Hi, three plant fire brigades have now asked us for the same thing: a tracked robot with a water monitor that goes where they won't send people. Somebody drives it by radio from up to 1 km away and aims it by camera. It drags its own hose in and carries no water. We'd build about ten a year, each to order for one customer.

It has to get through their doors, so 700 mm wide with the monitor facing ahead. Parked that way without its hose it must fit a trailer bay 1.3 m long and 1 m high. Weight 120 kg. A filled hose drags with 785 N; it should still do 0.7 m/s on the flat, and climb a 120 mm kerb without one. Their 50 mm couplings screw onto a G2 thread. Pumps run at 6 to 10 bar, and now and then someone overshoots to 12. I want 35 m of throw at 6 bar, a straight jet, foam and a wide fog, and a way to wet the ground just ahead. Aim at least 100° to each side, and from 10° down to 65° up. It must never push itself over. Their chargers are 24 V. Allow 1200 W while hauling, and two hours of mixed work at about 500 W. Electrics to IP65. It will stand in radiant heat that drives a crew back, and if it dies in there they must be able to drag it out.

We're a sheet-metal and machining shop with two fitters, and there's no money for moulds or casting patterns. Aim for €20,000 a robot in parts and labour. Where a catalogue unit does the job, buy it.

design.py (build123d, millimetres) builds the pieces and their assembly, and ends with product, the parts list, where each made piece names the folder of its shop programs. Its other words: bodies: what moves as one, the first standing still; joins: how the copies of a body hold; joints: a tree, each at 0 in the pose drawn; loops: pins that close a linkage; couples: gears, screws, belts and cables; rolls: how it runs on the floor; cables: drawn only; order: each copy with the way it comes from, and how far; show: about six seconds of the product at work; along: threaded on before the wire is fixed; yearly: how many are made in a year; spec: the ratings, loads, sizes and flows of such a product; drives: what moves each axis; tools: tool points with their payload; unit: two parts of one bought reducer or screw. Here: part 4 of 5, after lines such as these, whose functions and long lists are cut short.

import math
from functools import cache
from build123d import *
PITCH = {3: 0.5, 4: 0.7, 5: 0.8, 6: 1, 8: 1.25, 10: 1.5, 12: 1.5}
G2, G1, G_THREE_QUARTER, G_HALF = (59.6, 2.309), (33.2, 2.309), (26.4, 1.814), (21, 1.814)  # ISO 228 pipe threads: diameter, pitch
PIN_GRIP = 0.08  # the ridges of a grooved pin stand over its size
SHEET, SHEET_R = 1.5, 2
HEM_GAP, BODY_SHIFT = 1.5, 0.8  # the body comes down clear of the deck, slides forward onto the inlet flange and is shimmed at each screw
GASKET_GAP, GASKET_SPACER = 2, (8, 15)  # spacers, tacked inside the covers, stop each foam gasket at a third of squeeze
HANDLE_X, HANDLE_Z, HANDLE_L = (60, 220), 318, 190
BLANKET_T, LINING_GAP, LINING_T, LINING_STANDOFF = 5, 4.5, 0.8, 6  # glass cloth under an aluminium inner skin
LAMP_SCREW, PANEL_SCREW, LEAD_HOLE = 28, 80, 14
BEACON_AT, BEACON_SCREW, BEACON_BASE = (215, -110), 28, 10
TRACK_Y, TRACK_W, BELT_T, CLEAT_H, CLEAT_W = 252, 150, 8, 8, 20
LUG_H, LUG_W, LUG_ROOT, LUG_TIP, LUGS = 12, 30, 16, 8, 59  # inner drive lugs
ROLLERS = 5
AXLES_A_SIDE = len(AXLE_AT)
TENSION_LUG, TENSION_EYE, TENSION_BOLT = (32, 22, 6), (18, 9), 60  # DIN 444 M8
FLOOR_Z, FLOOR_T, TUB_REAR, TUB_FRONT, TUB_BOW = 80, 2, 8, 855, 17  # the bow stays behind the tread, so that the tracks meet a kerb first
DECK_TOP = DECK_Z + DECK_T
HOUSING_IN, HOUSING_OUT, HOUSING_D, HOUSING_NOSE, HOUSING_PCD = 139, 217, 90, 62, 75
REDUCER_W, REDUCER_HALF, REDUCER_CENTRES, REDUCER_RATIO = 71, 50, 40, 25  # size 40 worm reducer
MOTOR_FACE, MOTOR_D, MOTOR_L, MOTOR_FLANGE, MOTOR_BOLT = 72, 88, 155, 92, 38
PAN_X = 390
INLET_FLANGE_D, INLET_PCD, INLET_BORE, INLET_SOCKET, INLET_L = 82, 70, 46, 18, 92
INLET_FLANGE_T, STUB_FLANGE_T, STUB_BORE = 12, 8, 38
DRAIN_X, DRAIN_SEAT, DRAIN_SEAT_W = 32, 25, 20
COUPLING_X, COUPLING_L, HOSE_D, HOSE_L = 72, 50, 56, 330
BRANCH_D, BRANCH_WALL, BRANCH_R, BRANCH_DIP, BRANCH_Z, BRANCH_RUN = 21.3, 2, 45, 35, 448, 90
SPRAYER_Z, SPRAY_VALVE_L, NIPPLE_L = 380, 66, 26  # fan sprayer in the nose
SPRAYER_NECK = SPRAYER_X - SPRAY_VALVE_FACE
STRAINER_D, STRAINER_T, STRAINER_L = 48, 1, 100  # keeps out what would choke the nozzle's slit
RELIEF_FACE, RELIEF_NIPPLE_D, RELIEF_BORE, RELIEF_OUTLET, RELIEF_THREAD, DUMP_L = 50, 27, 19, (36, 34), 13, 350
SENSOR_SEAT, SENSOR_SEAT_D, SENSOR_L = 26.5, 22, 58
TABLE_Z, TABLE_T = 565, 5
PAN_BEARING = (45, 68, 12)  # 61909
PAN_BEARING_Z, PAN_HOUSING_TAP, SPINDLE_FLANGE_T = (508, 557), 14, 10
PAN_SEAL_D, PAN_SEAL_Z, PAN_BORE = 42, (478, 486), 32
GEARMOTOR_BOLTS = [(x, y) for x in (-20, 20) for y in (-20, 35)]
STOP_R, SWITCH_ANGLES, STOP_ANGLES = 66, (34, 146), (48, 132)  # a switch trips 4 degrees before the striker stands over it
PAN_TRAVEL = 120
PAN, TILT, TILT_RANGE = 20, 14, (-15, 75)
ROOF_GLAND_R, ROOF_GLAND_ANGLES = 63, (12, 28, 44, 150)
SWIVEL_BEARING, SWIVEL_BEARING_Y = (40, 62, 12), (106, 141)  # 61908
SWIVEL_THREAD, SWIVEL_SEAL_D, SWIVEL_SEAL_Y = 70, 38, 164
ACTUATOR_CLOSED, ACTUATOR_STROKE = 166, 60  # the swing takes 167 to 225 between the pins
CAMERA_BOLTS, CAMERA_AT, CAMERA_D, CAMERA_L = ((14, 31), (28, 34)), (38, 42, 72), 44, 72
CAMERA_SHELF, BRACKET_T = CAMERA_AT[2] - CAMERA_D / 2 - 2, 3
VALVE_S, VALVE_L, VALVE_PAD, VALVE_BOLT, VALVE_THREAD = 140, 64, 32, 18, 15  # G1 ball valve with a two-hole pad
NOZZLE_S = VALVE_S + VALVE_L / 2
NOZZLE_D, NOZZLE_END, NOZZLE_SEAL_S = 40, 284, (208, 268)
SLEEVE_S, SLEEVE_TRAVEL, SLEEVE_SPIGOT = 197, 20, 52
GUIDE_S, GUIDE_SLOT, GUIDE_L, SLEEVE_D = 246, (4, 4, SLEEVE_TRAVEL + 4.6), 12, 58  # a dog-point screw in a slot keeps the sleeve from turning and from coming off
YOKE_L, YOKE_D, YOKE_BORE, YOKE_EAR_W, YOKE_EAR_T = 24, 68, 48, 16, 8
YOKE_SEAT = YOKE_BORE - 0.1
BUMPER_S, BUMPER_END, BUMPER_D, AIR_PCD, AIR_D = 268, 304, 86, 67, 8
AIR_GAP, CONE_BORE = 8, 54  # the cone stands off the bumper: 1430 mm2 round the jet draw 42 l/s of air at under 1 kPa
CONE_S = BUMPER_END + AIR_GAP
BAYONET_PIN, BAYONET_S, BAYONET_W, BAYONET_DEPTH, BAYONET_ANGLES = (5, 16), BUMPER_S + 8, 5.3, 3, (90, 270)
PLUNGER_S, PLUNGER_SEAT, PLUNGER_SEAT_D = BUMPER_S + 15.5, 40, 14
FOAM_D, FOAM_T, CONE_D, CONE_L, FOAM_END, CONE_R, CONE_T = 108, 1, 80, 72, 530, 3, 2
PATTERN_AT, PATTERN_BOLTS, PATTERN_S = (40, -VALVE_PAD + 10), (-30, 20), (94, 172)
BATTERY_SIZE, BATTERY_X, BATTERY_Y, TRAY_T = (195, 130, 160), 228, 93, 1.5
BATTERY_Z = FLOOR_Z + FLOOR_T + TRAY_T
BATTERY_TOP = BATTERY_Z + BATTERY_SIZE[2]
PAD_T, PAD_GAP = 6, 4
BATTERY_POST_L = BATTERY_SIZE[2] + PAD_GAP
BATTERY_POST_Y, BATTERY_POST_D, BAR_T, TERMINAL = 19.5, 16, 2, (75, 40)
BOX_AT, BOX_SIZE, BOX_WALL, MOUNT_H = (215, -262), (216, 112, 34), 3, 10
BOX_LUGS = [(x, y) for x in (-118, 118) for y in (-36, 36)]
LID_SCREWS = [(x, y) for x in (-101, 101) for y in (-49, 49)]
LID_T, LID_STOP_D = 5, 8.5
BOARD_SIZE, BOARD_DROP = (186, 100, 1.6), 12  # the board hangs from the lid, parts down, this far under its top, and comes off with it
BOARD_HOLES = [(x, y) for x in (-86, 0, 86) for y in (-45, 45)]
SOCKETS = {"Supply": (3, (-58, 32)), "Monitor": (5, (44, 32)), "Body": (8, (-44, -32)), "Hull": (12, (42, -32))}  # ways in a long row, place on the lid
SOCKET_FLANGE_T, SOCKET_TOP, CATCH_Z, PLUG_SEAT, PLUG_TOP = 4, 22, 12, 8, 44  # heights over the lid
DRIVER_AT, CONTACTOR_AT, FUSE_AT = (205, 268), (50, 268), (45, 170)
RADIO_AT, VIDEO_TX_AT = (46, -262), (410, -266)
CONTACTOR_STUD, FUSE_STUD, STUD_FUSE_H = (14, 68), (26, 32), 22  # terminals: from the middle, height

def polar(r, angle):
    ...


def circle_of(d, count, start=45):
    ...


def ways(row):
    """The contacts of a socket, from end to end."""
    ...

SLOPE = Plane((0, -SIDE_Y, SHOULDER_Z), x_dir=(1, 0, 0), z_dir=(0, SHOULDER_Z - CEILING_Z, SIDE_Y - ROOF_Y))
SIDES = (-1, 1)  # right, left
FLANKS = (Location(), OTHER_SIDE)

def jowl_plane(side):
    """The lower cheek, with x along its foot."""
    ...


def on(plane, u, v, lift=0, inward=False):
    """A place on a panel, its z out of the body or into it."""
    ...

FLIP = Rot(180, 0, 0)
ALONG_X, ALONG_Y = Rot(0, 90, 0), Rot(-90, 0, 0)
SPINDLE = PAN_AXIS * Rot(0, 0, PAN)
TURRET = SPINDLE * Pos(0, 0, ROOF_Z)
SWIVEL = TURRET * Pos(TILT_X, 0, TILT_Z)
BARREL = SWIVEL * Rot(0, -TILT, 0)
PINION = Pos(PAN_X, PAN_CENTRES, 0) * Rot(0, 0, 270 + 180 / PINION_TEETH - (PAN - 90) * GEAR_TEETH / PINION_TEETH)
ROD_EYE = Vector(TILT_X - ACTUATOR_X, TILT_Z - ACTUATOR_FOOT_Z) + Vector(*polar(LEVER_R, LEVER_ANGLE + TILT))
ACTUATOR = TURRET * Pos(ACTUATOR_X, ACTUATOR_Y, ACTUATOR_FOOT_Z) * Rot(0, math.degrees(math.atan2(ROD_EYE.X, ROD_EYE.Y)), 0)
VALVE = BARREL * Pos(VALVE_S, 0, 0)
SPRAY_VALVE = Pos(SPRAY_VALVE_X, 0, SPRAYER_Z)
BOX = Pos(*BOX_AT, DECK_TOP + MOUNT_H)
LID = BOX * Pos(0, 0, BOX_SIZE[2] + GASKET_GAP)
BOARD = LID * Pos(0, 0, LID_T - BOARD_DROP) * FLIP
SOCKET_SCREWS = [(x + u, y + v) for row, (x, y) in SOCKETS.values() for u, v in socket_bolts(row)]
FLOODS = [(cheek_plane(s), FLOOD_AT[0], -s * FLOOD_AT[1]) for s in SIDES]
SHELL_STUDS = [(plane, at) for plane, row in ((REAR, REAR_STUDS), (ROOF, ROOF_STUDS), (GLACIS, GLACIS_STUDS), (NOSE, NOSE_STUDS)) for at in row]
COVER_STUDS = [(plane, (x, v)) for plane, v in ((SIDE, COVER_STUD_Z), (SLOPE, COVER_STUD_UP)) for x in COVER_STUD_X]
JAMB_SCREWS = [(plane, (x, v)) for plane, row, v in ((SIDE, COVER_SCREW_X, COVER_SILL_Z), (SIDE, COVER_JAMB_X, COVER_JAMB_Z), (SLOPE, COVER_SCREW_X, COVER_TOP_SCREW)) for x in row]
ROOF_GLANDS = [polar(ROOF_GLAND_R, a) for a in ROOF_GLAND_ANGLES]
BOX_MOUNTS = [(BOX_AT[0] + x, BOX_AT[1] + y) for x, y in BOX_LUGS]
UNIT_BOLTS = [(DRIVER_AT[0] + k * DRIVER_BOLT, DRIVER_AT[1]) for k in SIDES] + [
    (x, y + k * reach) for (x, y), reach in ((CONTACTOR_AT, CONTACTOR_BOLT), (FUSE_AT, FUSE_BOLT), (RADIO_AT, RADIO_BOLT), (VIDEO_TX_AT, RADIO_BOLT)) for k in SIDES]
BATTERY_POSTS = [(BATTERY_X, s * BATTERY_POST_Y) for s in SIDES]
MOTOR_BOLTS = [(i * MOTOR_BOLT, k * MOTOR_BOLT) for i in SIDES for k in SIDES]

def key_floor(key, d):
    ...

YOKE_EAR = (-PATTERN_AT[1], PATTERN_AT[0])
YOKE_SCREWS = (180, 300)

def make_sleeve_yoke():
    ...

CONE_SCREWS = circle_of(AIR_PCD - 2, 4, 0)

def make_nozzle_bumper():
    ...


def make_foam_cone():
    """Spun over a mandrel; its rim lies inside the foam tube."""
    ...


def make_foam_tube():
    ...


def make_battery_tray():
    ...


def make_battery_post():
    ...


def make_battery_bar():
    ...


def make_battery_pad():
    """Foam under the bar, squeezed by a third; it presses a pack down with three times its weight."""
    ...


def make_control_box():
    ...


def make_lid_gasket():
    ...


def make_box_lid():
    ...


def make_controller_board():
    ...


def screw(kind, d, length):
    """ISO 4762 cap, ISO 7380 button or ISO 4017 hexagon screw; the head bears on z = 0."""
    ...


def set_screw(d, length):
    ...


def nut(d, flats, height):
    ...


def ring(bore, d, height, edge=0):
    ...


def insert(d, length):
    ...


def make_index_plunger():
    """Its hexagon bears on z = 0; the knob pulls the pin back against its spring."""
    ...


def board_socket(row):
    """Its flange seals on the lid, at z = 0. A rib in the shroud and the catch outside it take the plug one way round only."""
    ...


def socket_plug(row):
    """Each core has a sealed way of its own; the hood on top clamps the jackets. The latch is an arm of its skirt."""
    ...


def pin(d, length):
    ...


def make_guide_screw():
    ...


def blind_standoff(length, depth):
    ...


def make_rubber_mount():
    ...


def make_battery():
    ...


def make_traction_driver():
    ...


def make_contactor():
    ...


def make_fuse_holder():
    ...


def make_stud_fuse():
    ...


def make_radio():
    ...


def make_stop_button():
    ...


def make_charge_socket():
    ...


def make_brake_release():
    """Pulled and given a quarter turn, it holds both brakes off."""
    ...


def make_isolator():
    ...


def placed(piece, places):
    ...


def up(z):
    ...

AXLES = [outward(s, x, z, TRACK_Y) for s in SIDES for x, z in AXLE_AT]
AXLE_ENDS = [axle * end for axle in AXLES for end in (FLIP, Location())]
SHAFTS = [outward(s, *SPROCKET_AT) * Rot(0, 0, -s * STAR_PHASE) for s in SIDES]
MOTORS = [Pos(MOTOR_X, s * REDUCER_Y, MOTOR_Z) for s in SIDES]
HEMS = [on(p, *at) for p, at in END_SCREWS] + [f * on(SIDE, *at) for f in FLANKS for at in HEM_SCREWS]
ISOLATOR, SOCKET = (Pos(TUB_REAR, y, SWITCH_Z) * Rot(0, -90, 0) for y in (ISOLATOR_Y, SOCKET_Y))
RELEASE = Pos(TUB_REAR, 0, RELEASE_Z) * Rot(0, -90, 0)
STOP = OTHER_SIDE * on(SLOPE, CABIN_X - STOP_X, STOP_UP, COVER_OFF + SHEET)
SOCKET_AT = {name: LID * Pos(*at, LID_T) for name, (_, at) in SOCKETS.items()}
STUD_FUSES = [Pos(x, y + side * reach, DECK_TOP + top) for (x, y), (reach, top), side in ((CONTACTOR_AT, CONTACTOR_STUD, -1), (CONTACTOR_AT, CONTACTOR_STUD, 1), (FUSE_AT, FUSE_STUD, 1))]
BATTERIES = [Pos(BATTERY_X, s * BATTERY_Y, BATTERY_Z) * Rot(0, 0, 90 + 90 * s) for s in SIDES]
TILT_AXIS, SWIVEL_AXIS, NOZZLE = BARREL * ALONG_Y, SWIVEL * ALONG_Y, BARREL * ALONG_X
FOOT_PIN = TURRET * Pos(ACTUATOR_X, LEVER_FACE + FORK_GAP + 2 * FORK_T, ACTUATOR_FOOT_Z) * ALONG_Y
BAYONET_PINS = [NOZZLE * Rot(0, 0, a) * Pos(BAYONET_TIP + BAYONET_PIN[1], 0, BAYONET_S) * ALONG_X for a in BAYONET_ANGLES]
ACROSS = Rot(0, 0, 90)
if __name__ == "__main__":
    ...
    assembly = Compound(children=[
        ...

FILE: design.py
        NOZZLE * Pos(key_floor(GUIDE_SLOT, NOZZLE_D) + 0.3, 0, GUIDE_S) * ALONG_X * make_guide_screw(),  # Guide screw-1
        NOZZLE * up(SLEEVE_S) * make_sleeve_yoke(),  # Sleeve yoke-1
        *placed(set_screw(5, 10), [NOZZLE * Rot(0, 0, a) * Pos(YOKE_SEAT / 2 + 10, 0, SLEEVE_S + YOKE_L / 2) * ALONG_X for a in YOKE_SCREWS]),  # Yoke set screw
        NOZZLE * Pos(*YOKE_EAR, SLEEVE_S + YOKE_EAR_T) * screw("cap", 4, 16),  # Rod screw-1
        NOZZLE * make_nozzle_bumper(),  # Nozzle bumper-1
        *placed(pin(BAYONET_PIN[0] + PIN_GRIP, BAYONET_PIN[1]), [place * FLIP for place in BAYONET_PINS]),  # Bayonet pin
        NOZZLE * Pos(PLUNGER_SEAT, 0, PLUNGER_S) * ALONG_X * make_index_plunger(),  # Index plunger-1
        *placed(ring(4.3, 7, AIR_GAP), [NOZZLE * Pos(*at, BUMPER_END) for at in CONE_SCREWS]),  # Cone spacer
        NOZZLE * up(CONE_S) * make_foam_cone(),  # Foam cone-1
        NOZZLE * make_foam_tube(),  # Foam tube-1
        *placed(screw("cap", 4, 20), [NOZZLE * Pos(*at, CONE_S + CONE_T) for at in CONE_SCREWS]),  # Cone screw

        Pos(BATTERY_X, 0, FLOOR_Z + FLOOR_T) * make_battery_tray(),  # Battery tray-1
        *placed(make_battery(), BATTERIES),  # Battery
        *placed(make_battery_post(), [Pos(*at, BATTERY_Z) for at in BATTERY_POSTS]),  # Battery post
        Pos(BATTERY_X, 0, BATTERY_TOP + PAD_GAP) * make_battery_bar(),  # Battery bar-1
        *placed(make_battery_pad(), [pack * up(BATTERY_POST_L - PAD_T) for pack in BATTERIES]),  # Battery pad
        *placed(screw("cap", 8, 16), [Pos(*at, FLOOR_Z) * FLIP for at in BATTERY_POSTS] + [Pos(*at, BATTERY_TOP + PAD_GAP + BAR_T) for at in BATTERY_POSTS]),  # Post screw
        ISOLATOR * up(-FLOOR_T) * make_isolator(),  # Isolator-1
        STOP * make_stop_button(),  # Stop button-1
        SOCKET * make_charge_socket(),  # Charge socket-1
        RELEASE * make_brake_release(),  # Brake release-1
        *placed(nut(22, 27, 5), [ISOLATOR, STOP * FLIP * up(SHEET), SOCKET * FLIP * up(FLOOR_T), RELEASE * FLIP * up(FLOOR_T)]),  # Panel nut
        Pos(*DRIVER_AT, DECK_TOP) * make_traction_driver(),  # Traction driver-1
        Pos(*CONTACTOR_AT, DECK_TOP) * ACROSS * make_contactor(),  # Contactor-1
        Pos(*FUSE_AT, DECK_TOP) * ACROSS * make_fuse_holder(),  # Main fuse-1
        *placed(make_stud_fuse(), STUD_FUSES),  # Stud fuse
        Pos(*RADIO_AT, DECK_TOP) * ACROSS * make_radio(),  # Transceiver-1
        Pos(*VIDEO_TX_AT, DECK_TOP) * ACROSS * make_radio(),  # Video transmitter-1
        *placed(screw("cap", 4, 8), [Pos(*at, DECK_TOP + 3) for at in UNIT_BOLTS]),  # Unit screw
        *placed(make_rubber_mount(), [Pos(*at, DECK_TOP) for at in BOX_MOUNTS]),  # Rubber mount
        BOX * make_control_box(),  # Control box-1
        *placed(screw("cap", 4, 10), [BOX * Pos(*at, 5) for at in BOX_LUGS]),  # Box screw
        *placed(insert(4, 8), [LID * Pos(*at) for at in LID_SCREWS]),  # Lid insert
        *placed(blind_standoff(BOARD_DROP, 6), [LID * Pos(*at, LID_T) * FLIP for at in BOARD_HOLES]),  # Board standoff
        BOARD * make_controller_board(),  # Controller board-1
        *placed(screw("cap", 3, 6), [BOARD * Pos(*at, BOARD_SIZE[2]) for at in BOARD_HOLES]),  # Board screw
        LID * up(-GASKET_GAP) * make_lid_gasket(),  # Lid gasket-1
        LID * make_box_lid(),  # Box lid-1
        *placed(screw("cap", 4, 12), [LID * Pos(*at, LID_T) for at in LID_SCREWS]),  # Lid screw
        SOCKET_AT["Supply"] * board_socket(SOCKETS["Supply"][0]),  # Supply socket-1
        SOCKET_AT["Monitor"] * board_socket(SOCKETS["Monitor"][0]),  # Monitor socket-1
        SOCKET_AT["Body"] * board_socket(SOCKETS["Body"][0]),  # Body socket-1
        SOCKET_AT["Hull"] * board_socket(SOCKETS["Hull"][0]),  # Hull socket-1
        *placed(screw("cap", 3, 10), [LID * Pos(*at, LID_T + SOCKET_FLANGE_T) for at in SOCKET_SCREWS]),  # Socket screw
        SOCKET_AT["Supply"] * socket_plug(SOCKETS["Supply"][0]),  # Supply plug-1
        SOCKET_AT["Monitor"] * socket_plug(SOCKETS["Monitor"][0]),  # Monitor plug-1
        SOCKET_AT["Body"] * socket_plug(SOCKETS["Body"][0]),  # Body plug-1
        SOCKET_AT["Hull"] * socket_plug(SOCKETS["Hull"][0]),  # Hull plug-1
    ])


# ---------------------------------------------------------------- Product

RED, BLACK, STEEL, ZINC = "#e03a22 paint", "black paint", "stainless steel", "zinc steel"
S235, DC01, A2, ALU, BRASS = "mild steel S235", "steel DC01", "stainless steel 304", "aluminium 6061-T6", "brass C360"
X, Y, Z = Vector(1, 0, 0), Vector(0, 1, 0), Vector(0, 0, 1)
SIDE_NAMES = ("right", "left")


def spot(place, *at):
    return [round(v, 3) for v in (place * Pos(*at) if at else place).position]


def way(place, local=Z):
    return [round(v, 6) for v in (place * Pos(local)).position - place.position]


def thread(male, d, start, end, pitch=None):
    d, pitch = d if isinstance(d, tuple) else (d, pitch or PITCH[d])
    return {"male": male, "d": d, "pitch": pitch, "from": list(start), "to": list(end)}


def axial(male, d, z0, z1, pitch=None):
    return thread(male, d, (0, 0, z0), (0, 0, z1), pitch)


def tapped(d, places, z0, z1):
    return [thread(False, d, (*at, z0), (*at, z1)) for at in places]


def ports(size, length, depth):
    return [thread(False, size, (s * length / 2, 0, 0), (s * (length / 2 - depth), 0, 0)) for s in SIDES]


def posts(reach, top):
    return tapped(6, [(k * reach, 0) for k in SIDES], top, top - 9)


def made(material, finish, *names, **more):
    return {name: {"folder": name.lower().replace(" ", "_"), "material": material, "finish": finish, **more} for name in names}


def unit(bought, material, finish, grams, threads=(), **more):
    return {"bought": bought, "material": material, "finish": finish, "grams": grams, **({"threads": list(threads)} if threads else {}), **more}


def standard(table):
    return {name: {"bought": bought} for bought, names in table.items() for name in names.split(", ")}


REDUCER = f"worm reducer size 40, {REDUCER_RATIO}:1, hollow output 18"
TRACTION_MOTOR = "brushed DC motor 24 V 550 W 3000 rpm IP65, with spring-applied brake 4 Nm, release lever for a Bowden cable and Hall encoder"
PAN_MOTOR = "self-locking worm gear motor 24 V 40 W 8 rpm 12 Nm IP65, holds 50 Nm, with Hall encoder and cross-drilled shaft"
TILT_ACTUATOR = f"linear actuator 24 V 40 W 1500 N, stroke {ACTUATOR_STROKE}, closed {ACTUATOR_CLOSED}, IP66, self-locking, holds 4500 N, with end switches and Hall encoder"
PATTERN_ACTUATOR = "micro linear actuator 24 V 8 W 200 N, stroke 20, IP66, self-locking, with end switches"
SERVO = "waterproof brushless servo 24 V 60 W 22 Nm IP67, with a steel double horn on its splined shaft"
NOZZLE_VALVE = "ball valve G1 PN16, PTFE seats, two-hole mounting pad, stem with two flats"
SPRAYER_VALVE = "ball valve G1/2 PN16 with electric actuator 24 V 6 W 5 Nm IP67"
BEACON, COUPLING = "blue LED beacon 24 V 8 W IP65", "claw coupling 50 mm with rubber seals, G2 head and hose head"
ANTENNA_THREAD = [axial(True, 8, 0, -12, 1)]

PIECES = {
    **made(S235, BLACK, "Tub floor", "Tub side", "Wall rib", "Eye pad", "Deck", "Cross tube", "Tube plug", "Tension lug", "Outer plate", "Skirt spacer", "Battery tray", "Battery bar", "Pedestal foot", "Pedestal post",
           "Pedestal beam", "Pedestal table", "Turntable", "Actuator lug", "Camera bracket"),
    **made(DC01, RED, "Shell", "Side wall", "Right cheek", "Left cheek", "Right cover", "Left cover", "Right skirt", "Left skirt"),
    **made("aluminium 5052-H32", "aluminium", "Shell lining", "Cover lining", "Box lid", "Gear guard"),
    # Needled glass cloth mat, cut like felt
    **made("felt", "#e8e4d8 fabric", "Shell blanket", "Cover blanket", "Cheek blanket", "Jowl blanket"),
    **made("felt", "black fabric", "Roof seal"),
    # Closed-cell EPDM
    **made("foam", "black rubber", "Cover gasket", "Lid gasket", "Sprayer gasket", "Battery pad"),
    **made(ALU, BLACK, "Road roller", "Idler"),
    **made("steel C45", ZINC, "Axle", "Sprocket shaft", "Pan gear"),
    **made(S235, ZINC, "Sprocket star", "Shaft washer"),
    **made(ALU, "aluminium", "Bearing housing", "Pan housing", "Battery post"),
    **made(ALU, BLACK, "Sprocket drum", "Sleeve yoke", "Nozzle bumper"),
    **made(A2, STEEL, "Main pipe", "Inlet flange", "Inlet stub", "Pipe saddle", "Riser flange", "Branch pipe", "Branch nipple", "Relief nipple", "Pan spindle", "Pan spacer", "Dome", "Monitor loop",
           "Tilt housing", "Tilt spindle", "Tilt spacer", "Barrel elbow", "Tilt lever", "Clevis pin", "Barrel socket", "Servo plate", "Stem coupler", "Foam cone", "Foam tube",
           "Stop tongue", "Tilt bush", "Servo standoff", "Hem shim"),
    **made(BRASS, "brass", "Nozzle body", "Baffle", "Pattern sleeve", "Fan sprayer"),
    **made(BRASS, "nickel", "Union nut"),
    **made("phosphor bronze", "bronze", "Pan pinion"),
    **made("PA12", "light grey plastic", "Control box"),
    **made("FR4", "green", "Controller board"),
    **standard({
        "ISO4017 M8x25": "Idler bolt", "ISO4017 M8x20": "Axle bolt", "ISO4017 M10x25": "Shaft bolt", "ISO7089 M8": "Axle washer",
        "ISO7380 M10x25": "Tie bolt", "ISO7380 M10x16": "Skirt bolt", "ISO7380 M6x10": "Shell screw", "ISO7380 M6x12": "Cover screw", "ISO7380 M4x10": "Standoff screw", "ISO7380 M3x4": "Lining screw",
        "ISO4762 M8x12": "Pan stop, Tilt stop", "ISO4762 M8x16": "Post screw", "ISO4762 M6x45": "Reducer screw", "ISO4762 M6x30": "Dome screw", "ISO4762 M6x20": "Inlet screw, Riser screw",
        "ISO4762 M6x16": "Motor screw, Housing screw", "ISO4762 M6x12": "Pedestal screw", "ISO4762 M5x20": "Baffle screw", "ISO4762 M5x12": "Gearmotor screw", "ISO4762 M5x10": "Valve screw", "ISO4762 M5x8": "Beacon screw",
        "ISO4762 M4x20": "Cone screw", "ISO4762 M4x16": "Rod screw", "ISO4762 M4x12": "Lid screw", "ISO4762 M4x10": "Box screw, Guard screw, Servo screw", "ISO4762 M4x8": "Handle screw, Camera screw, Bracket screw, Unit screw, Actuator screw",
        "ISO4762 M4x6": "Lamp screw", "ISO4762 M3x10": "Socket screw", "ISO4762 M3x6": "Board screw",
        "ISO4026 M8x20": "Pan striker", "ISO4026 M5x10": "Yoke set screw", "ISO4026 M4x4": "Nut set screw",
        "ISO4032 M8": "Stop nut, Tilt stop nut", "ISO7040 M8": "Tension nut", "ISO7040 M10": "Eye nut", "ISO4035 M8x1": "Fine nut", "CLINCH M6": "Deck nut, Hem nut, Jamb nut", "CLINCH M4": "Small deck nut",
        "STANDOFF M4x30": "Guard standoff", "INSERT M4x8": "Lid insert", "DIN6799 8": "Pin clip",
        "ORING 42x2.5": "Inlet O-ring", "ORING 38x2.5": "Pan O-ring", "ORING 36x2.5": "O-ring 36", "ORING 34x2.5": "Tilt O-ring"}),
    "Track": unit(f"rubber track {TRACK_W} wide, {LUGS} inner lugs, corded", "rubber", "black rubber", 4850),
    "Shaft bearing inner": unit("ball bearing 6205-2RS C3", "steel", STEEL, 45), "Shaft bearing outer": unit("ball bearing 6205-2RS C3", "steel", STEEL, 85),
    "Wheel bearing inner": unit("stainless ball bearing 6203-2RS C3", "stainless steel", STEEL, 25), "Wheel bearing outer": unit("stainless ball bearing 6203-2RS C3", "stainless steel", STEEL, 40),
    "Pan bearing inner": unit("stainless ball bearing 61909-2RS", "stainless steel", STEEL, 50), "Pan bearing outer": unit("stainless ball bearing 61909-2RS", "stainless steel", STEEL, 80),
    "Tilt bearing inner": unit("stainless ball bearing 61908-2RS", "stainless steel", STEEL, 45), "Tilt bearing outer": unit("stainless ball bearing 61908-2RS", "stainless steel", STEEL, 70),
    "Lip seal": unit("shaft seal 32 x 52 x 7 NBR", "rubber NBR", "black rubber", 14),
    "Shaft circlip": unit("circlip DIN 471 25 x 1.2", "spring steel", "blackened steel", 2, flexible=True),
    "Axle circlip": unit("circlip DIN 471 17 x 1", "stainless steel", STEEL, 1, flexible=True),
    "Gasket spacer": unit("spacer washer 8 x 15 x 2, plain steel", "steel", RED, 2), "Cone spacer": unit("spacer sleeve 4.3 x 7 x 8", "stainless steel", STEEL, 1.5),
    "Tension screw": unit("eye bolt DIN 444 M8 x 60, threaded to the eye", "steel", ZINC, 33, [axial(True, 8, -TENSION_EYE[0] / 2 - 3, -TENSION_BOLT)]),
    "Cover pin": unit("self-clinching pilot pin 6 x 10", "steel", RED, 2.2), "Shear pin": unit("brass grooved pin ISO 8740 4 x 28", "brass", "brass", 3),
    "Tilt shear pin": unit("brass grooved pin ISO 8740 3 x 28", "brass", "brass", 1.7), "Bayonet pin": unit("stainless grooved pin ISO 8740 5 x 16", "stainless steel", STEEL, 2.5),
    "Index plunger": unit("stainless index plunger M8 x 1, pin 5, with knob", "stainless steel", "black plastic", 16, [axial(True, 8, 0, -12, 1)]),
    "Brake release": unit("latching pull handle with two Bowden cables, for a 22 mm hole", "stainless steel", "black plastic", 170, [axial(True, 22, 0, -16, 1)]),
    "Guide screw": unit("set screw with dog point ISO 4028 M6 x 12", "stainless steel", STEEL, 2, [axial(True, 6, 3.2, GUIDE_L)]),
    "Strainer": unit("conical strainer DN40, 2 mm mesh", "stainless steel", STEEL, 27),
    "Relief valve": unit("angle relief valve G3/4 PN16, set to 11 bar, 3.5 l/s", "brass", "brass", 560, [
        axial(False, G_THREE_QUARTER, 0, RELIEF_THREAD + 2), thread(False, G_THREE_QUARTER, *((RELIEF_OUTLET[1] - depth, 0, RELIEF_OUTLET[0]) for depth in (0, RELIEF_THREAD + 2)))]),
    "Dump pipe": unit(f"pipe nipple G3/4 x {DUMP_L}", "aluminium", "aluminium", 190, [axial(True, G_THREE_QUARTER, DUMP_L, DUMP_L - RELIEF_THREAD - 4)]),
    "Pressure sensor": unit("pressure transmitter 0 to 16 bar, M10 x 1 with bonded seal, 5 V, IP67", "stainless steel", STEEL, 50, [axial(True, 10, 0, -8, 1)]),
    **{f"{name} socket": unit(f"flanged board socket IP67, {len(ways(row))} ways of 17 A, with face seal", "PA6", "black plastic", 10 + 3 * row) for name, (row, _) in SOCKETS.items()},
    **{f"{name} plug": unit(f"latching plug IP67, {len(ways(row))} ways of 17 A, with a seal round each core, blanks and a strain relief hood", "PA6", "black plastic", 12 + 3 * row) for name, (row, _) in SOCKETS.items()},
    "Board standoff": unit("blind self-clinching standoff M3 x 12, shank 5.4", "steel", ZINC, 1.8, [axial(False, 3, BOARD_DROP, BOARD_DROP - 6)]),
    "Stud fuse": unit("sealed terminal fuse 32 V 10 A IP66, on an M6 stud", "brass", "black plastic", 20, [axial(True, 6, 0, -7)]),
    "Lining standoff": unit("blind self-clinching standoff M3 x 6, shank 5.4", "steel", RED, 0.9, [axial(False, 3, LINING_STANDOFF, LINING_STANDOFF - 4)]),
    "Tilt retaining ring": unit("two-turn spiral retaining ring 40 x 1.5, of flat stainless wire", "stainless steel", STEEL, 4),
    "Sprocket key": unit("parallel key DIN 6885 A 8 x 7 x 28", "steel", "steel", 12), "Reducer key": unit("parallel key DIN 6885 A 6 x 6 x 40", "steel", "steel", 11),
    "Pan key": unit("parallel key DIN 6885 A 8 x 7 x 20", "steel", "steel", 8),
    "Pan lock nut": unit("self-locking shaft nut KM9, M45 x 1.5", "steel", ZINC, 120, [axial(False, 45, 0, 10, 1.5)]),
    "Eye bolt": unit("eye bolt DIN 580 M10", "steel", ZINC, 105, [axial(True, 10, 0, -17)]),
    "Panel nut": unit("panel nut M22 x 1", "brass", "nickel", 10, [axial(False, 22, 0, 5, 1)]),
    "Roof gland": unit("cable gland M8 x 1.25 IP68, for 3 to 5 mm", "PA6", "black plastic", 2, [axial(True, 8, 0, -6)]),
    "Rubber mount": unit("anti-vibration mount 15 x 10, M4 male and female", "steel", "black rubber", 6, [axial(True, 4, 0, -8), axial(False, 4, MOUNT_H, MOUNT_H - 6.5)]),
    "Reducer case": unit(REDUCER, "aluminium", "#3d5f8a paint", 1500, tapped(6, [(x - REDUCER_CENTRES, y) for x, y in MOTOR_BOLTS], MOTOR_FACE, MOTOR_FACE - 10) + [
        thread(False, 6, (x, s * REDUCER_W / 2, z), (x, s * (REDUCER_W / 2 - 14), z)) for s in SIDES for x, z in circle_of(HOUSING_PCD, 4)]),
    "Reducer wheel": unit(REDUCER, "bronze", "bronze", 580), "Reducer worm": unit(REDUCER, "steel", "steel", 220),
    "Motor stator": unit(TRACTION_MOTOR, "steel", BLACK, 2400), "Motor rotor": unit(TRACTION_MOTOR, "steel", "steel", 1260),
    "Motor brake": unit(TRACTION_MOTOR, "steel", ZINC, 810), "Motor encoder": unit(TRACTION_MOTOR, "ABS", "black plastic", 40),
    "Pan gearmotor": unit(PAN_MOTOR, "steel", ZINC, 950, tapped(5, GEARMOTOR_BOLTS, 0, -10)), "Pan motor shaft": unit(PAN_MOTOR, "steel", "steel", 60),
    "Limit switch": unit("inductive proximity switch M8 x 1, 24 V, PNP normally closed, range 2 mm", "brass", "nickel", 15, [axial(True, 8, 0, -34, 1)]),
    "Tilt actuator": unit(TILT_ACTUATOR, "aluminium", "#e4e4e2 paint", 680), "Tilt actuator rod": unit(TILT_ACTUATOR, "stainless steel", STEEL, 110),
    "Pattern actuator": unit(PATTERN_ACTUATOR, "aluminium", "dark grey paint", 70, tapped(4, [(VALVE_S + x, PATTERN_AT[0]) for x in PATTERN_BOLTS], -VALVE_PAD, 5.3 - VALVE_PAD)),
    "Pattern actuator rod": unit(PATTERN_ACTUATOR, "stainless steel", STEEL, 15, [thread(False, 4, (SLEEVE_S, *PATTERN_AT), (SLEEVE_S - 11, *PATTERN_AT))]),
    "Servo": unit(SERVO, "aluminium", BLACK, 210), "Servo shaft": unit(SERVO, "stainless steel", STEEL, 12),
    "Nozzle valve": unit(NOZZLE_VALVE, "brass", BLACK, 420, ports(G1, VALVE_L, VALVE_THREAD) + tapped(5, [(0, s * VALVE_BOLT) for s in SIDES], -VALVE_PAD, 9 - VALVE_PAD)),
    "Nozzle valve ball": unit(NOZZLE_VALVE, "stainless steel", STEEL, 105),
    "Sprayer valve": unit(SPRAYER_VALVE, "stainless steel", "#2f62b5 plastic", 430, ports(G_HALF, SPRAY_VALVE_L, 15)), "Sprayer valve ball": unit(SPRAYER_VALVE, "stainless steel", STEEL, 36),
    "Inlet coupling": unit(COUPLING, "aluminium", "aluminium", 290, [axial(False, G2, COUPLING_X, INLET_L)]), "Hose coupling": unit(COUPLING, "aluminium", "aluminium", 270),
    "Hose": unit("lined fire hose 51 mm", "fabric", "white fabric", 130),
    "Drain cock": unit("drain cock M10 x 1", "brass", "nickel", 35, [axial(True, 10, 0, -5, 1)]),
    "Tail lamp": unit("amber LED marker lamp 24 V 1 W IP67", "PC", "#ff9a10 plastic", 40, tapped(4, [(k * LAMP_SCREW, 0) for k in SIDES], 0, 8)),
    "Floodlight": unit("LED floodlight 24 V 10 W IP67", "aluminium", "#f2f2ee paint", 85, tapped(4, [(k * LAMP_SCREW, 0) for k in SIDES], 0, 8)),
    "Status panel": unit("status panel 5 V 1 W IP65, charge display and four lamps", "aluminium", "#ece6e0 paint", 70, tapped(4, [(k * PANEL_SCREW, 0) for k in SIDES], 0, 5)),
    "Beacon base": unit(BEACON, "ABS", "#141a3c plastic", 170, tapped(5, [(k * BEACON_SCREW, 0) for k in SIDES], 0, BEACON_BASE - 1)), "Beacon lens": unit(BEACON, "PC", "#1f3fd0 plastic", 130),
    "Telemetry antenna": unit("stub antenna 2.4 GHz, bulkhead M8", "brass", "#eadad4 plastic", 14, ANTENNA_THREAD),
    "Control antenna": unit("whip antenna 868 MHz, bulkhead M8", "brass", "#eadad4 plastic", 20, ANTENNA_THREAD),
    "Video antenna": unit("whip antenna 1.2 GHz, bulkhead M8", "brass", "#eadad4 plastic", 17, ANTENNA_THREAD),
    "Handle": unit("pull handle, 160 centres, M4", "aluminium", "aluminium", 55, tapped(4, [(x - sum(HANDLE_X) / 2, 0) for x in HANDLE_X], 0, 10)),
    "Camera": unit("bullet camera 12 V 2 W IP67", "aluminium", "dark grey paint", 160, tapped(4, [(CAMERA_AT[0] + s * 9, CAMERA_AT[1]) for s in SIDES], CAMERA_SHELF, CAMERA_SHELF + 8)),
    "Battery": unit("LiFePO4 battery 12.8 V 40 Ah, case U1, IP65 with terminal boots, protection circuit and thermistor, 80 A, 160 A peak", "ABS", "dark grey plastic", 5400),
    "Isolator": unit("battery isolator switch 24 V 100 A IP67", "PA6", "black plastic", 150, [axial(True, 22, 0, 16, 1)]),
    "Stop button": unit("emergency stop button 22 mm, 24 V 5 A IP67", "PA6", "red plastic", 55, [axial(True, 22, 0, -16, 1)]),
    "Charge socket": unit("fused charging socket 30 V 10 A IP67, with cap", "PA6", "black plastic", 30, [axial(True, 22, 0, -16, 1)]),
    "Traction driver": unit("two-channel motor driver 24 V, 2 x 32 A, 64 A peak, potted, IP67, reads out current and voltage, on its heat sink", "aluminium", "aluminium", 420),
    "Contactor": unit("sealed contactor 24 V 100 A IP67, coil 4 W, with terminal boots", "PA6", "black plastic", 330, posts(*CONTACTOR_STUD)),
    "Main fuse": unit("sealed fuse holder IP67 with 80 A fuse and terminal boots", "PA6", "black plastic", 80, posts(*FUSE_STUD)),
    "Transceiver": unit("radio modem 868 MHz and 2.4 GHz, 12 V 3 W, IP65", "aluminium", "aluminium", 150),
    "Video transmitter": unit("video transmitter 1.2 GHz, 12 V 6 W, IP65", "aluminium", "aluminium", 160),
}
PLANNED_THREADS = {
    "Inlet stub": [axial(True, G2, COUPLING_X, INLET_L), thread(False, 10, (-DRAIN_SEAT, 0, DRAIN_X), (-STUB_BORE / 2, 0, DRAIN_X), 1)],
    "Tilt housing": [axial(True, SWIVEL_THREAD, SWIVEL_BEARING_Y[0], SWIVEL_BEARING_Y[0] + 18, 1.5)],
    "Union nut": [axial(False, SWIVEL_THREAD, SWIVEL_BEARING_Y[0] + 4, SWIVEL_BEARING_Y[0] + 15, 1.5)],
    "Nozzle bumper": [thread(False, 8, (PLUNGER_SEAT, 0, PLUNGER_S), (SLEEVE_SPIGOT / 2, 0, PLUNGER_S), 1)],
    "Nozzle body": [axial(True, G1, NOZZLE_S - VALVE_THREAD + 1, NOZZLE_S - 4)],
    "Barrel socket": [axial(True, G1, VALVE_S - VALVE_L / 2 + 4, VALVE_S - VALVE_L / 2 + VALVE_THREAD - 1)],
    "Fan sprayer": [axial(True, G_HALF, -SPRAYER_NECK - 13, -SPRAYER_NECK - 3.5)],
    "Relief nipple": [axial(True, G_THREE_QUARTER, RELIEF_FACE + 3.5, RELIEF_FACE + RELIEF_THREAD)],
    "Riser flange": [thread(False, 10, (0, -SENSOR_SEAT, BRANCH_Z), (0, -PAN_SEAL_D / 2, BRANCH_Z), 1)],
    "Branch nipple": [axial(True, G_HALF, 3.5, 13)],
    "Pedestal table": [thread(False, 8, (*polar(STOP_R, a), 0), (*polar(STOP_R, a), TABLE_T), 1) for a in SWITCH_ANGLES],
    "Pan spindle": [axial(True, PAN_BEARING[0], PAN_BEARING_Z[0] - 12, PAN_BEARING_Z[0], 1.5)],
}
for piece, planned in PLANNED_THREADS.items():
    PIECES[piece]["threads"] = planned
for piece in ("Shell screw", "Cover screw", "Skirt bolt"):
    PIECES[piece]["finish"] = RED
for piece in ("Inlet screw", "Riser screw", "Dome screw", "Valve screw", "Baffle screw", "Cone screw", "Rod screw", "Camera screw", "Bracket screw", "Actuator screw", "Servo screw",
              "Yoke set screw", "Nut set screw", "Standoff screw", "Tilt stop", "Tilt stop nut", "Pin clip"):  # A2, as they get wet
    PIECES[piece] |= {"material": "stainless steel", "finish": STEEL}


def each(name, count, first=1, step=1):
    return [f"{name}-{first + step * k}" for k in range(count)]


def one(*names):
    return [f"{name}-1" for name in names]


def of_side(k, *names, count=1):
    return [copy for name in names for copy in each(name, count, k * count + 1)]


def wheel_copy(k, j):
    return f"Road roller-{ROLLERS * k + j}" if j else f"Idler-{k + 1}"


def wheel_name(k, j):
    return f"{SIDE_NAMES[k]} roller {j}" if j else f"{SIDE_NAMES[k]} idler"


def on_box(kind):
    return one(*(f"{name} {kind}" for name in SOCKETS))


WHEELS = [(k, j) for k in range(2) for j in range(AXLES_A_SIDE)]

BODIES = {
    "hull": one("Tub floor"),
    **{f"{side} sprocket": of_side(k, "Sprocket shaft", "Shaft circlip", "Sprocket key", "Reducer key", "Sprocket star", "Shaft washer", "Shaft bolt", "Reducer wheel")
       + of_side(k, "Sprocket drum", "Shaft bearing inner", count=2) for k, side in enumerate(SIDE_NAMES)},
    **{f"{side} rotor": of_side(k, "Motor rotor", "Reducer worm") for k, side in enumerate(SIDE_NAMES)},
    **{wheel_name(k, j): [wheel_copy(k, j), *of_side(AXLES_A_SIDE * k + j, "Wheel bearing outer", count=2)] for k, j in WHEELS},
    "turret": one("Pan spindle", "Pan spacer", "Pan lock nut", "Pan key", "Pan gear", "Pan striker", "Turntable", "Dome", "O-ring 36", "Monitor loop", "Tilt housing", "Union nut", "Nut set screw", "Tilt spacer",
                  "Stop tongue", "Clevis pin", "Pin clip") + ["Stop nut-3"] + of_side(0, "Pan bearing inner", "Pan O-ring", "Actuator lug", "Tilt bearing outer", count=2) + of_side(0, "Roof gland", "Dome screw", count=4),
    "pan pinion": one("Pan motor shaft", "Pan pinion", "Shear pin"),
    "barrel": one("Tilt spindle", "Tilt retaining ring", "Tilt O-ring", "Barrel elbow", "Camera bracket", "Camera", "Barrel socket", "Nozzle valve", "Servo plate", "Servo", "Pattern actuator",
                  "Nozzle body", "Baffle", "Baffle screw", "Tilt bush", "Tilt shear pin") + each("O-ring 36", 2, 2)
    + of_side(0, "Tilt bearing inner", "Tilt lever", "Tilt stop", "Tilt stop nut", "Camera screw", "Bracket screw", "Valve screw", "Actuator screw", count=2)
    + of_side(0, "Servo standoff", "Standoff screw", "Servo screw", count=4),
    "actuator": one("Tilt actuator"),
    "actuator rod": one("Tilt actuator rod"),
    "sleeve": one("Pattern sleeve", "Guide screw", "Sleeve yoke", "Rod screw", "Pattern actuator rod", "Nozzle bumper", "Index plunger", "Foam cone", "Foam tube")
    + of_side(0, "Yoke set screw", "Bayonet pin", count=2) + of_side(0, "Cone screw", "Cone spacer", count=4),
    "nozzle ball": one("Nozzle valve ball", "Stem coupler", "Servo shaft"),
    "sprayer ball": one("Sprayer valve ball"),
}


def join(kind, copy, others):
    return [[copy, other, kind] for other in others]


def paired(kind, these, those):
    return [[a, b, kind] for a, b in zip(these, those, strict=True)]


def twice(names):
    return [name for name in names for _ in range(2)]


# Screws in tapped holes go in with medium thread locker, pipe threads and the sockets' screws with anaerobic sealant; seam sealer closes the body's hem and the deck's corners
JOINS = [
    # Frame, pedestal and body: MIG fillets and outside corner seams
    *(j for k in range(2) for j in join("weld", f"Tub side-{k + 1}", [*one("Tub floor", "Deck"), *each("Cross tube", 2), f"Tension lug-{2 * k + 1}", f"Wall rib-{k + 1}"])),
    *join("weld", "Tub floor-1", one("Deck", "Battery tray") + each("Eye pad", 4)), *paired("weld", each("Tube plug", 4), 2 * each("Cross tube", 2)),
    *paired("weld", each("Outer plate", 2), each("Tension lug", 2, 2, 2)), *paired("weld", twice(each("Outer plate", 2)), each("Skirt spacer", 4)),
    *paired("weld", each("Pedestal post", 4), 2 * each("Pedestal foot", 2)), *paired("weld", each("Pedestal post", 4), twice(each("Pedestal beam", 2))),
    *join("weld", "Pedestal table-1", each("Pedestal beam", 2)), *join("weld", "Turntable-1", each("Actuator lug", 2)),
    *join("weld", "Shell-1", each("Side wall", 2) + one("Right cheek", "Left cheek")), *paired("weld", each("Side wall", 2), one("Right cheek", "Left cheek")),
    *(j for k, side in enumerate(SIDE_NAMES) for j in join("weld", f"{side.title()} cover-1", of_side(k, "Gasket spacer", count=len(JAMB_SCREWS)))),
    # Waterway: TIG under a gas purge. The barrel socket is tacked with its valve on, so that the pad faces down
    *join("weld", "Main pipe-1", one("Inlet flange", "Riser flange", "Pipe saddle")), *join("weld", "Branch pipe-1", one("Riser flange", "Branch nipple")),
    *join("weld", "Monitor loop-1", one("Dome", "Tilt housing", "Stop tongue")), *join("weld", "Barrel elbow-1", one("Tilt spindle", "Barrel socket")),
    *join("weld", "Tilt spindle-1", each("Tilt lever", 2)), *join("weld", "Riser flange-1", one("Relief nipple")),
    *join("weld", "Foam cone-1", one("Foam tube")),
    # Clinched nuts and standoffs are flowed into their sheet and the inserts melted into the box: pressed
    *join("press", "Deck-1", each("Deck nut", 10) + each("Small deck nut", 14) + each("Hem nut", len(HEMS))), *join("press", "Shell-1", each("Lining standoff", 12)),
    *(j for k in range(2) for j in join("press", f"Side wall-{k + 1}", of_side(k, "Jamb nut", count=len(JAMB_SCREWS)) + of_side(k, "Cover pin", count=2))),

    *join("press", "Right cover-1", each("Lining standoff", 4, 13)), *join("press", "Left cover-1", each("Lining standoff", 4, 17)),
    *join("press", "Box lid-1", each("Board standoff", 6)), *join("press", "Gear guard-1", each("Guard standoff", 4)),
    *join("press", "Control box-1", each("Lid insert", 4)), *join("press", "Shear pin-1", one("Pan pinion", "Pan motor shaft")),
    *join("press", "Tilt shear pin-1", each("Tilt lever", 2) + one("Tilt bush")), *join("press", "Nozzle bumper-1", each("Bayonet pin", 2)),
    *join("solder", "Controller board-1", on_box("socket")), *paired("snap", on_box("plug"), on_box("socket")),
    # Each bearing also lies against a shoulder, with a circlip or the other bearing to hold it there. The wheels' press lasts to 75 C, and retaining compound beyond
    *paired("press", each("Wheel bearing outer", len(AXLE_ENDS)), twice([wheel_copy(*w) for w in WHEELS])),
    *paired("press", each("Shaft bearing inner", 4), twice(each("Sprocket shaft", 2))), *paired("press", each("Lip seal", 2), each("Bearing housing", 2)),
    *paired("press", each("Shaft bearing outer", 4), twice(each("Bearing housing", 2))), *join("press", "Pan housing-1", each("Pan bearing outer", 2)),
    *paired("glue", each("Cheek blanket", 2) + each("Jowl blanket", 2), 2 * one("Right cheek", "Left cheek")), *join("glue", "Shell-1", one("Roof seal")),
    *join("glue", "Battery bar-1", each("Battery pad", 2)), *paired("glue", each("Cover gasket", 2), each("Side wall", 2)),
    *join("crimp", "Hose-1", one("Hose coupling")),
]


def hinge(name, on, at, axis, moves=None, **more):
    return {"name": name, "type": "hinge", "on": on, "moves": moves or name, "at": at, "axis": list(axis), **more}


JOINTS = [
    *(hinge(f"{side} sprocket", "hull", spot(SHAFTS[k], 0, 0, TRACK_Y), Y) for k, side in enumerate(SIDE_NAMES)),
    *(hinge(f"{side} rotor", "hull", spot(MOTORS[k]), Z) for k, side in enumerate(SIDE_NAMES)),
    *(hinge(wheel_name(k, j), "hull", spot(AXLES[AXLES_A_SIDE * k + j]), Y) for k, j in WHEELS),
    hinge("pan", "hull", [PAN_X, 0, PAN_BEARING_Z[1]], Z, "turret", range=[-PAN_TRAVEL - PAN, PAN_TRAVEL - PAN]),
    hinge("pan pinion", "hull", spot(PINION, 0, 0, TABLE_Z), Z),
    hinge("tilt", "turret", spot(SWIVEL_AXIS, 0, 0, SWIVEL_BEARING_Y[1]), way(SWIVEL, -Y), "barrel", range=[end - TILT for end in TILT_RANGE]),
    hinge("actuator swing", "turret", spot(ACTUATOR), way(ACTUATOR, Y), "actuator", range=[-2, 6]),
    {"name": "actuator stroke", "type": "slide", "on": "actuator", "moves": "actuator rod", "at": spot(ACTUATOR, 0, 0, 100), "axis": way(ACTUATOR),
     "range": [round(ACTUATOR_CLOSED + run - ROD_EYE.length, 1) for run in (0, ACTUATOR_STROKE)]},
    {"name": "pattern", "type": "slide", "on": "barrel", "moves": "sleeve", "at": spot(BARREL, SLEEVE_S + YOKE_L, 0, 0), "axis": way(BARREL, X), "range": [-SLEEVE_TRAVEL, 0]},
    hinge("nozzle valve", "barrel", spot(VALVE), way(VALVE), "nozzle ball", range=[0, 90]),
    hinge("sprayer valve", "hull", spot(SPRAY_VALVE), Z, "sprayer ball", range=[0, 90]),
]


def put(copies, source=None, travel=None, **more):
    return {"put": [copies] if isinstance(copies, str) else list(copies), **({"from": list(source), "travel": travel} if source is not None else {}), **more}


def group(name, *steps):
    return {"group": name, "steps": list(steps)}


def one_by_one(copies, places, travel, local=Z):
    """Each copy comes in along the z of its own place."""
    return [put(copy, way(place, local), travel) for copy, place in zip(copies, places, strict=True)]


def frame_steps():
    yield put("Tub floor-1")
    yield put("Battery tray-1", Z, 220)
    yield put(each("Eye pad", 2), X, 20)
    yield put(each("Eye pad", 2, 3), -X, 20)
    for k, s in enumerate(SIDES):
        yield put(f"Tub side-{k + 1}", s * Y, 30)
        yield put(f"Tension lug-{2 * k + 1}", -X, 20)
        yield put(of_side(k, "Wall rib"), Z, 180)
    yield put(each("Cross tube", 2), Y, 700)
    yield put(each("Tube plug", 2), -Y, 40)
    yield put(each("Tube plug", 2, 3), Y, 40)
    yield group("deck", put("Deck-1"), put(each("Deck nut", 10) + each("Small deck nut", 14), -Z, 10), *one_by_one(each("Hem nut", len(HEMS)), HEMS, 10, -Z))
    yield put("@deck", Z, 30)
    for first, out, way_in in ((1, -X, [list(X * 71), list(Z * 200)]), (3, X, [list(-X * 30), list(Z * 100)])):
        yield put(each("Eye bolt", 2, first), out, 30)
        yield put(each("Eye nut", 2, first), path=way_in)


def drive_steps(k):
    out, side = SIDES[k] * Y, SIDE_NAMES[k]
    bearings = [[f"Shaft bearing {ring}-{2 * k + n}" for ring in ("inner", "outer")] for n in (1, 2)]
    yield group(f"{side} shaft", put(of_side(k, "Sprocket shaft")), put(bearings[1], -out, 140), put(of_side(k, "Bearing housing"), -out, 150), put(bearings[0], -out, 100),
                put(of_side(k, "Shaft circlip"), -out, 80), put(of_side(k, "Lip seal"), out, 80), put(of_side(k, "Sprocket key", "Reducer key"), way(SHAFTS[k], X), 15))
    yield put(f"@{side} shaft", path=[list(-out * 122), list(-X * 15), list(Z * 200)])
    yield group(f"{side} gearmotor", put(of_side(k, "Reducer case", "Reducer wheel", "Reducer worm")), put(of_side(k, "Motor stator", "Motor rotor", "Motor brake", "Motor encoder"), Z, 40),
                put(of_side(k, "Motor screw", count=4), Z, 25))
    yield put(f"@{side} gearmotor", path=[list(-out * 72), list(-X * 20), list(Z * 220)])
    yield put(of_side(k, "Reducer screw", count=4), out, 55)
    for copy in (f"Sprocket drum-{2 * k + 1}", f"Sprocket star-{k + 1}"):
        yield put(copy, out, 100)


def track_steps(k):
    """The track goes onto the bare star. Each wheel then comes in clear of the lugs and is set down astride them."""
    out, side = SIDES[k] * Y, SIDE_NAMES[k]

    def axle_bolts(end):
        yield put(f"Tension screw-{2 * k + end}", X, 35)
        yield put(f"Idler bolt-{2 * k + end}", out * SIDES[end - 1], 30)
        yield put(f"Tension nut-{2 * k + end}", -X, 30)
        for name in ("Axle washer", "Axle bolt"):
            yield put(each(name, ROLLERS, 2 * ROLLERS * k + end, 2), out * SIDES[end - 1], 30)

    yield put(f"Track-{k + 1}", out, 170)
    for copy in (f"Sprocket drum-{2 * k + 2}", f"Shaft washer-{k + 1}", f"Shaft bolt-{k + 1}"):
        yield put(copy, out, 100)
    over = LUG_H + 2
    for j, lift in enumerate([(38, 0, -over), (5, 0, over), *[(0, 0, over)] * (ROLLERS - 2), (-4, 0, over)]):
        n = AXLES_A_SIDE * k + j
        inner, outer = ([f"Wheel bearing {ring}-{2 * n + end}" for ring in ("inner", "outer")] for end in (1, 2))
        yield group(f"{wheel_name(k, j)} set", put(wheel_copy(k, j)), put(inner, -out, 50), put(f"Axle-{n + 1}", out, 150), put(outer, out, 70),
                    put(f"Axle circlip-{2 * n + 1}", -out, 60), put(f"Axle circlip-{2 * n + 2}", out, 60))
        yield put(f"@{wheel_name(k, j)} set", path=[list(lift), list(out * 170)])
    yield from axle_bolts(1)
    yield group(f"{side} outer plate", put(f"Outer plate-{k + 1}"), put(f"Tension lug-{2 * k + 2}", -X, 20), put(of_side(k, "Skirt spacer", count=2), out, 10))
    yield put(f"@{side} outer plate", out, 40)
    yield put(of_side(k, "Tie bolt", count=2), out, 35)
    yield from axle_bolts(2)


def battery_steps():
    yield put("Isolator-1", path=[list(X * 120), list(Z * 100)])
    yield put("Panel nut-1", -X, 50)
    yield put(one("Charge socket", "Brake release"), -X, 60)
    yield put(each("Panel nut", 2, 3), path=[list(X * 100), list(Z * 140)])
    yield put(each("Battery post", 2), Z, 200)
    yield put(each("Post screw", 2), -Z, 25)
    yield put(each("Battery", 2), Z, 210)
    yield group("battery bar", put("Battery bar-1"), put(each("Battery pad", 2), -Z, 15))
    yield put("@battery bar", Z, 50)
    yield put(each("Post screw", 2, 3), Z, 25)


def pedestal_steps():
    yield group("pipes", put("Main pipe-1"), put("Pipe saddle-1", -Z, 40), put("Inlet flange-1", -X, 30), put("Riser flange-1", Z, 30), put("Branch pipe-1", X, 20), put("Branch nipple-1", X, 20),
                put("Relief nipple-1", Y, 20), put(one("Sprayer valve", "Sprayer valve ball"), X, 25), put("Relief valve-1", Y, 25), put("Pressure sensor-1", -Y, 15))
    yield group("spindle", put("Pan spindle-1"), put("Pan key-1", way(SPINDLE, X), 15), put("Pan gear-1", -Z, 135), put("Pan striker-1", -Z, 20), put("Stop nut-3", -Z, 15),
                put(["Pan bearing inner-2", "Pan bearing outer-2"], -Z, 110), put("Pan spacer-1", -Z, 95), put(each("Pan O-ring", 2), -Z, 25))
    yield group("guard", put("Gear guard-1"), put(each("Guard standoff", 4), Z, 35))
    yield group("pedestal", put(each("Pedestal foot", 2)), put(each("Pedestal post", 4), Z, 20), put(each("Pedestal beam", 2), Z, 40), put("Pedestal table-1", Z, 20),
                put("Pan housing-1", -Z, 40), put(each("Housing screw", 4), Z, 25), put(each("Pan stop", 2), Z, 15), put(each("Stop nut", 2), -Z, 15),
                put(each("Limit switch", 2), -Z, 20), put(each("Fine nut", 2, 4), -Z, 45),
                put(one("Pan gearmotor", "Pan motor shaft"), -Z, 60), put(each("Gearmotor screw", 4), Z, 20), put("Pan pinion-1", Z, 35), put("Shear pin-1", way(PINION, -X), 32),
                put("@spindle", Z, 120), put(one("Pan bearing inner", "Pan bearing outer"), -Z, 60), put("Pan lock nut-1", -Z, 50),
                put("@guard", Z, 70), put(each("Guard screw", 4), -Z, 15), put("@pipes", -Z, 45),
                *(put(each("Riser screw", 2, first), path=[list(-Z * 28), list(out * 300)]) for first, out in ((1, Y), (3, -Y))))
    yield put("@pedestal", Z, 200)
    yield put(each("Pedestal screw", 10), Z, 20)
    yield put("Dump pipe-1", -Z, DUMP_L + 10)


def electrics_steps():
    yield put(one("Traction driver", "Contactor", "Main fuse", "Transceiver", "Video transmitter") + each("Rubber mount", 4), Z, 30)
    yield put(each("Unit screw", 10) + each("Stud fuse", 3), Z, 15)
    yield group("lid", put("Box lid-1"), put(each("Board standoff", 6), Z, 15), put("Controller board-1", -Z, 10), put(each("Board screw", 6), -Z, 10),
                put(on_box("socket"), Z, 20), put(each("Socket screw", len(SOCKET_SCREWS)), Z, 30))
    yield group("box", put("Control box-1"), put(each("Lid insert", 4), Z, 60))
    yield put("@box", Z, 30)
    yield put(each("Box screw", 4), Z, 15)
    yield put("Lid gasket-1", Z, 10)
    yield put("@lid", Z, 30)
    yield put(each("Lid screw", 4), Z, 20)


def body_steps():
    studs, jambs = [on(p, *at) for p, at in SHELL_STUDS], [on(p, *at) for p, at in JAMB_SCREWS]
    yield group("skin", put("Shell-1"), *one_by_one(each("Lining standoff", 12), studs, 10))
    for k, f in enumerate(FLANKS):
        yield group(f"{SIDE_NAMES[k]} wall", put(f"Side wall-{k + 1}"), *one_by_one(of_side(k, "Jamb nut", count=len(jambs)), [f * p for p in jambs], 10, -Z),
                    put(of_side(k, "Cover pin", count=2), way(f * SLOPE.location, -Z), 12))
    floods = [on(*at) for at in FLOODS]
    yield group("body", put("@skin"), put("@right wall", -Y, 30), put("@left wall", Y, 30), *one_by_one(one("Right cheek", "Left cheek"), floods, 30),
                *one_by_one(each("Cheek blanket", 2), floods, 10, -Z), *one_by_one(each("Jowl blanket", 2), [jowl_plane(s).location for s in SIDES], 10, -Z),
                put("Shell blanket-1", -Z, 400), put("Shell lining-1", -Z, 400), *one_by_one(each("Lining screw", 12), studs, 10, -Z),
                put(each("Tail lamp", 2) + one("Status panel"), -X, 20), put(each("Lamp screw", 6), X, 15), *one_by_one(each("Floodlight", 2), floods, 20),
                *one_by_one(each("Lamp screw", 4, 7), twice(floods), 12, -Z), put(one("Beacon base", "Beacon lens"), Z, 20), put(each("Beacon screw", 2), -Z, 15),
                put(one("Telemetry antenna", "Control antenna", "Video antenna", "Roof seal"), Z, 20), put(each("Fine nut", 3), -Z, 20))
    yield put("@body", path=[list(-X * BODY_SHIFT), list(Z * 400)])
    for n, hem in enumerate(HEMS, 1):
        yield put(f"Hem shim-{n}", path=[list(-Z * 26), way(hem, Z * 200)])
        yield put(f"Shell screw-{n}", way(hem), 15)
    yield put("Sprayer gasket-1", X, 10)
    yield put("Fan sprayer-1", X, 25)
    yield group("inlet", put("Inlet stub-1"), put("Inlet O-ring-1", X, 15), put("Drain cock-1", -Z, 15))
    yield put("@inlet", -X, 30)
    yield put(each("Inlet screw", 4), -X, 25)


def monitor_steps():
    ahead, left, over = (Vector(way(BARREL, axis)) for axis in (X, Y, Z))
    yield group("turntable", put("Turntable-1"), put(each("Actuator lug", 2), Z, 15), put(each("Roof gland", 4), Z, 15))
    yield put("@turntable", Z, 20)
    yield group("loop", put("Dome-1"), put("Monitor loop-1", Z, 20), put("Stop tongue-1", way(TURRET, X), 20), put("Tilt housing-1", -left, 20), put("O-ring 36-1", -Z, 15))
    yield put("@loop", Z, 35)
    yield put(each("Dome screw", 4), Z, 50)
    bearings = [[f"Tilt bearing {ring}-{n}" for ring in ("inner", "outer")] for n in (1, 2)]
    yield group("tilt spindle", put("Tilt spindle-1"), put("Tilt lever-2", left, 90), put("Tilt lever-1", -left, 20))
    yield group("elbow", put("Barrel elbow-1"), put("@tilt spindle", left, 20), put("Barrel socket-1", ahead, 20),
                put(each("Tilt stop", 2), left, 15), put(each("Tilt stop nut", 2), path=[list(-left * 7.5), list(-ahead * 70)]),
                put("Union nut-1", left, 75), put(bearings[0], left, 70), put("Tilt spacer-1", left, 60), put(bearings[1], left, 35), put("Tilt retaining ring-1", in_place="wound"), put("Tilt O-ring-1", left, 15))
    yield put(one("Tilt actuator", "Tilt actuator rod"), way(TURRET, X), 160, turn={"at": spot(ACTUATOR), "axis": list(left), "angle": 12})
    yield put("Tilt bush-1", -left, 20)
    leaning, run_in = Vector(way(ACTUATOR, -X * 8)), Vector(way(ACTUATOR, Z * (ACTUATOR_CLOSED - ROD_EYE.length)))
    yield put("@elbow", -left, 120, aside={"Tilt actuator-1": list(leaning), **{copy: list(leaning + run_in) for copy in one("Tilt actuator rod", "Tilt bush")}})  # the actuator, not yet pinned, is run in and held back
    yield put("Nut set screw-1", Z, 10)
    yield put("Clevis pin-1", left, 38)
    yield put("Pin clip-1", way(FOOT_PIN, -X), 15)
    yield put("Tilt shear pin-1", -left, 32)
    yield group("camera", put("Camera bracket-1"), put("Camera-1", over, 15), put(each("Camera screw", 2), -over, 12))
    yield put("@camera", -left, 20)
    yield put(each("Bracket screw", 2), -left, 12)
    yield group("nozzle", put("Nozzle body-1"), put("Baffle-1", ahead, 45), put("Baffle screw-1", -ahead, 110), put(each("O-ring 36", 2, 2), ahead, 90))
    yield group("servo plate", put("Servo plate-1"), put(each("Servo standoff", 4), -over, 10), put(each("Standoff screw", 4), over, 12),
                put(one("Pattern actuator", "Pattern actuator rod"), over, 15), put(each("Actuator screw", 2), -over, 12))
    yield group("servo", put(one("Servo", "Servo shaft")), put("Stem coupler-1", over, 15))
    yield group("valve", put(one("Nozzle valve", "Nozzle valve ball")), put("@nozzle", ahead, 25), put("@servo plate", -over, 60), put(each("Valve screw", 2), -over, 15),
                put("@servo", -over, 30), put(each("Servo screw", 4), -over, 12))
    yield put("@valve", ahead, 35)
    yield group("sleeve", put("Pattern sleeve-1"), put("Sleeve yoke-1", -ahead, 30), *one_by_one(each("Yoke set screw", 2), [NOZZLE * Rot(0, 0, a) for a in YOKE_SCREWS], 15, X))
    yield put("@sleeve", ahead, 105)
    yield put("Guide screw-1", -over, 15)
    yield put("Rod screw-1", ahead, 22)
    yield group("tube", put("Foam cone-1"), put("Foam tube-1", ahead, 20))
    yield group("foam tube", put("Nozzle bumper-1"), *one_by_one(each("Bayonet pin", 2), BAYONET_PINS, 22), put(each("Cone spacer", 4), ahead, 10), put("@tube", ahead, 20),
                put(each("Cone screw", 4), ahead, 230))
    yield put("@foam tube", ahead, 40, turn={"at": spot(BARREL, BAYONET_S, 0, 0), "axis": list(ahead), "angle": 90})
    yield put("Index plunger-1", -over, 20)


def closing_steps(k):
    out, side, f = SIDES[k] * Y, SIDE_NAMES[k], FLANKS[k]
    off = Vector(way(f * SLOPE.location))
    button = [put("Stop button-1", off, 50), put("Panel nut-2", -off, 50)] if k else []
    cover, (studs, screws) = f"{side.title()} cover-1", ([f * on(p, *at) for p, at in row] for row in (COVER_STUDS, JAMB_SCREWS))
    yield group(f"{side} cover", put(cover), *one_by_one(of_side(k, "Gasket spacer", count=len(screws)), screws, 10, -Z), *one_by_one(each("Lining standoff", 4, 13 + 4 * k), studs, 10),
                put(f"Handle-{k + 1}", out, 15), put(of_side(k, "Handle screw", count=2), -out, 12),
                put(f"Cover blanket-{k + 1}", -out, 20), put(f"Cover lining-{k + 1}", -out, 20), *one_by_one(each("Lining screw", 4, 13 + 4 * k), studs, 10, -Z), *button)
    yield put(f"Cover gasket-{k + 1}", off, 20)
    yield put(f"@{side} cover", off, 60)
    yield from one_by_one(of_side(k, "Cover screw", count=len(screws)), screws, 18)
    yield put(f"{side.title()} skirt-1", out, 30)
    yield put(of_side(k, "Skirt bolt", count=2), out, 45)


ORDER = [*frame_steps(), *drive_steps(0), *drive_steps(1), *track_steps(0), *track_steps(1), *battery_steps(), *pedestal_steps(), *electrics_steps(), *body_steps(), *monitor_steps(),
         put(on_box("plug"), Z, 20), *closing_steps(0), *closing_steps(1), put("Strainer-1", -X, STRAINER_L + 10), put(one("Inlet coupling", "Hose coupling"), -X, 30), put("Hose-1", -X, 60)]


# ---------------------------------------------------------------- Cables but for the loop under the barrel

def run(body, r, corners, place=Location()):
    """Points and directions along a polyline on one body, bent to r at each corner."""
    points = [Vector(spot(place, *p)) for p in corners]
    headings = [(b - a).normalized() for a, b in zip(points, points[1:])]
    way_points = [(points[0], headings[0])]
    for p, u, v in zip(points[1:], headings, headings[1:]):
        half = math.radians(u.get_angle(v) / 2)
        way_points += [(p - u * r * math.tan(half), u), (p + (v - u).normalized() * r * (1 / math.cos(half) - 1), (u + v).normalized()), (p + v * r * math.tan(half), v)]
    return [[body, [round(c, 2) for c in p], [round(c, 4) for c in u]] for p, u in [*way_points, (points[-1], headings[-1])]]


def cable(d, *legs, finish="black rubber", r=None):
    """Each leg is a polyline on the hull, or a body, its place and a polyline. The cable hangs free between legs, and bends to four and a half diameters if no radius is given."""
    r = r or 4.5 * d
    return {"d": d, "finish": finish, "through": [p for leg in legs for p in (run(leg[0], r, leg[2], leg[1]) if isinstance(leg[0], str) else run("hull", r, leg))]}


def plug(name, at, height):
    """Up from a place on the hood of a plug."""
    x, y, z = spot(SOCKET_AT[name], *at, PLUG_TOP)
    return upright((x, y), z, height)


def upright(at, *heights):
    return [(*at, z) for z in heights]


def through_roof(k, *corners):
    """In from under the turntable's rim and up through a gland."""
    return "turret", TURRET, [(*polar(ROOF_GLAND_R + 26, ROOF_GLAND_ANGLES[k]), -22), *upright(ROOF_GLANDS[k], -22, corners[0]), *corners[1:]]


def slack_loop(k, z):
    """A loop that hangs ahead of the pedestal and pays out as the monitor pans."""
    x, y = 560 + 15 * k, -140 - 14 * k
    return [*upright((x, y), z, 470), *upright((x, y + 70), 470, 606), (x, 20 + 25 * k, 606)]


def flood(k):
    """In to a floodlight."""
    return [spot(on(*FLOODS[k], lift)) for lift in (-40, SHEET)]
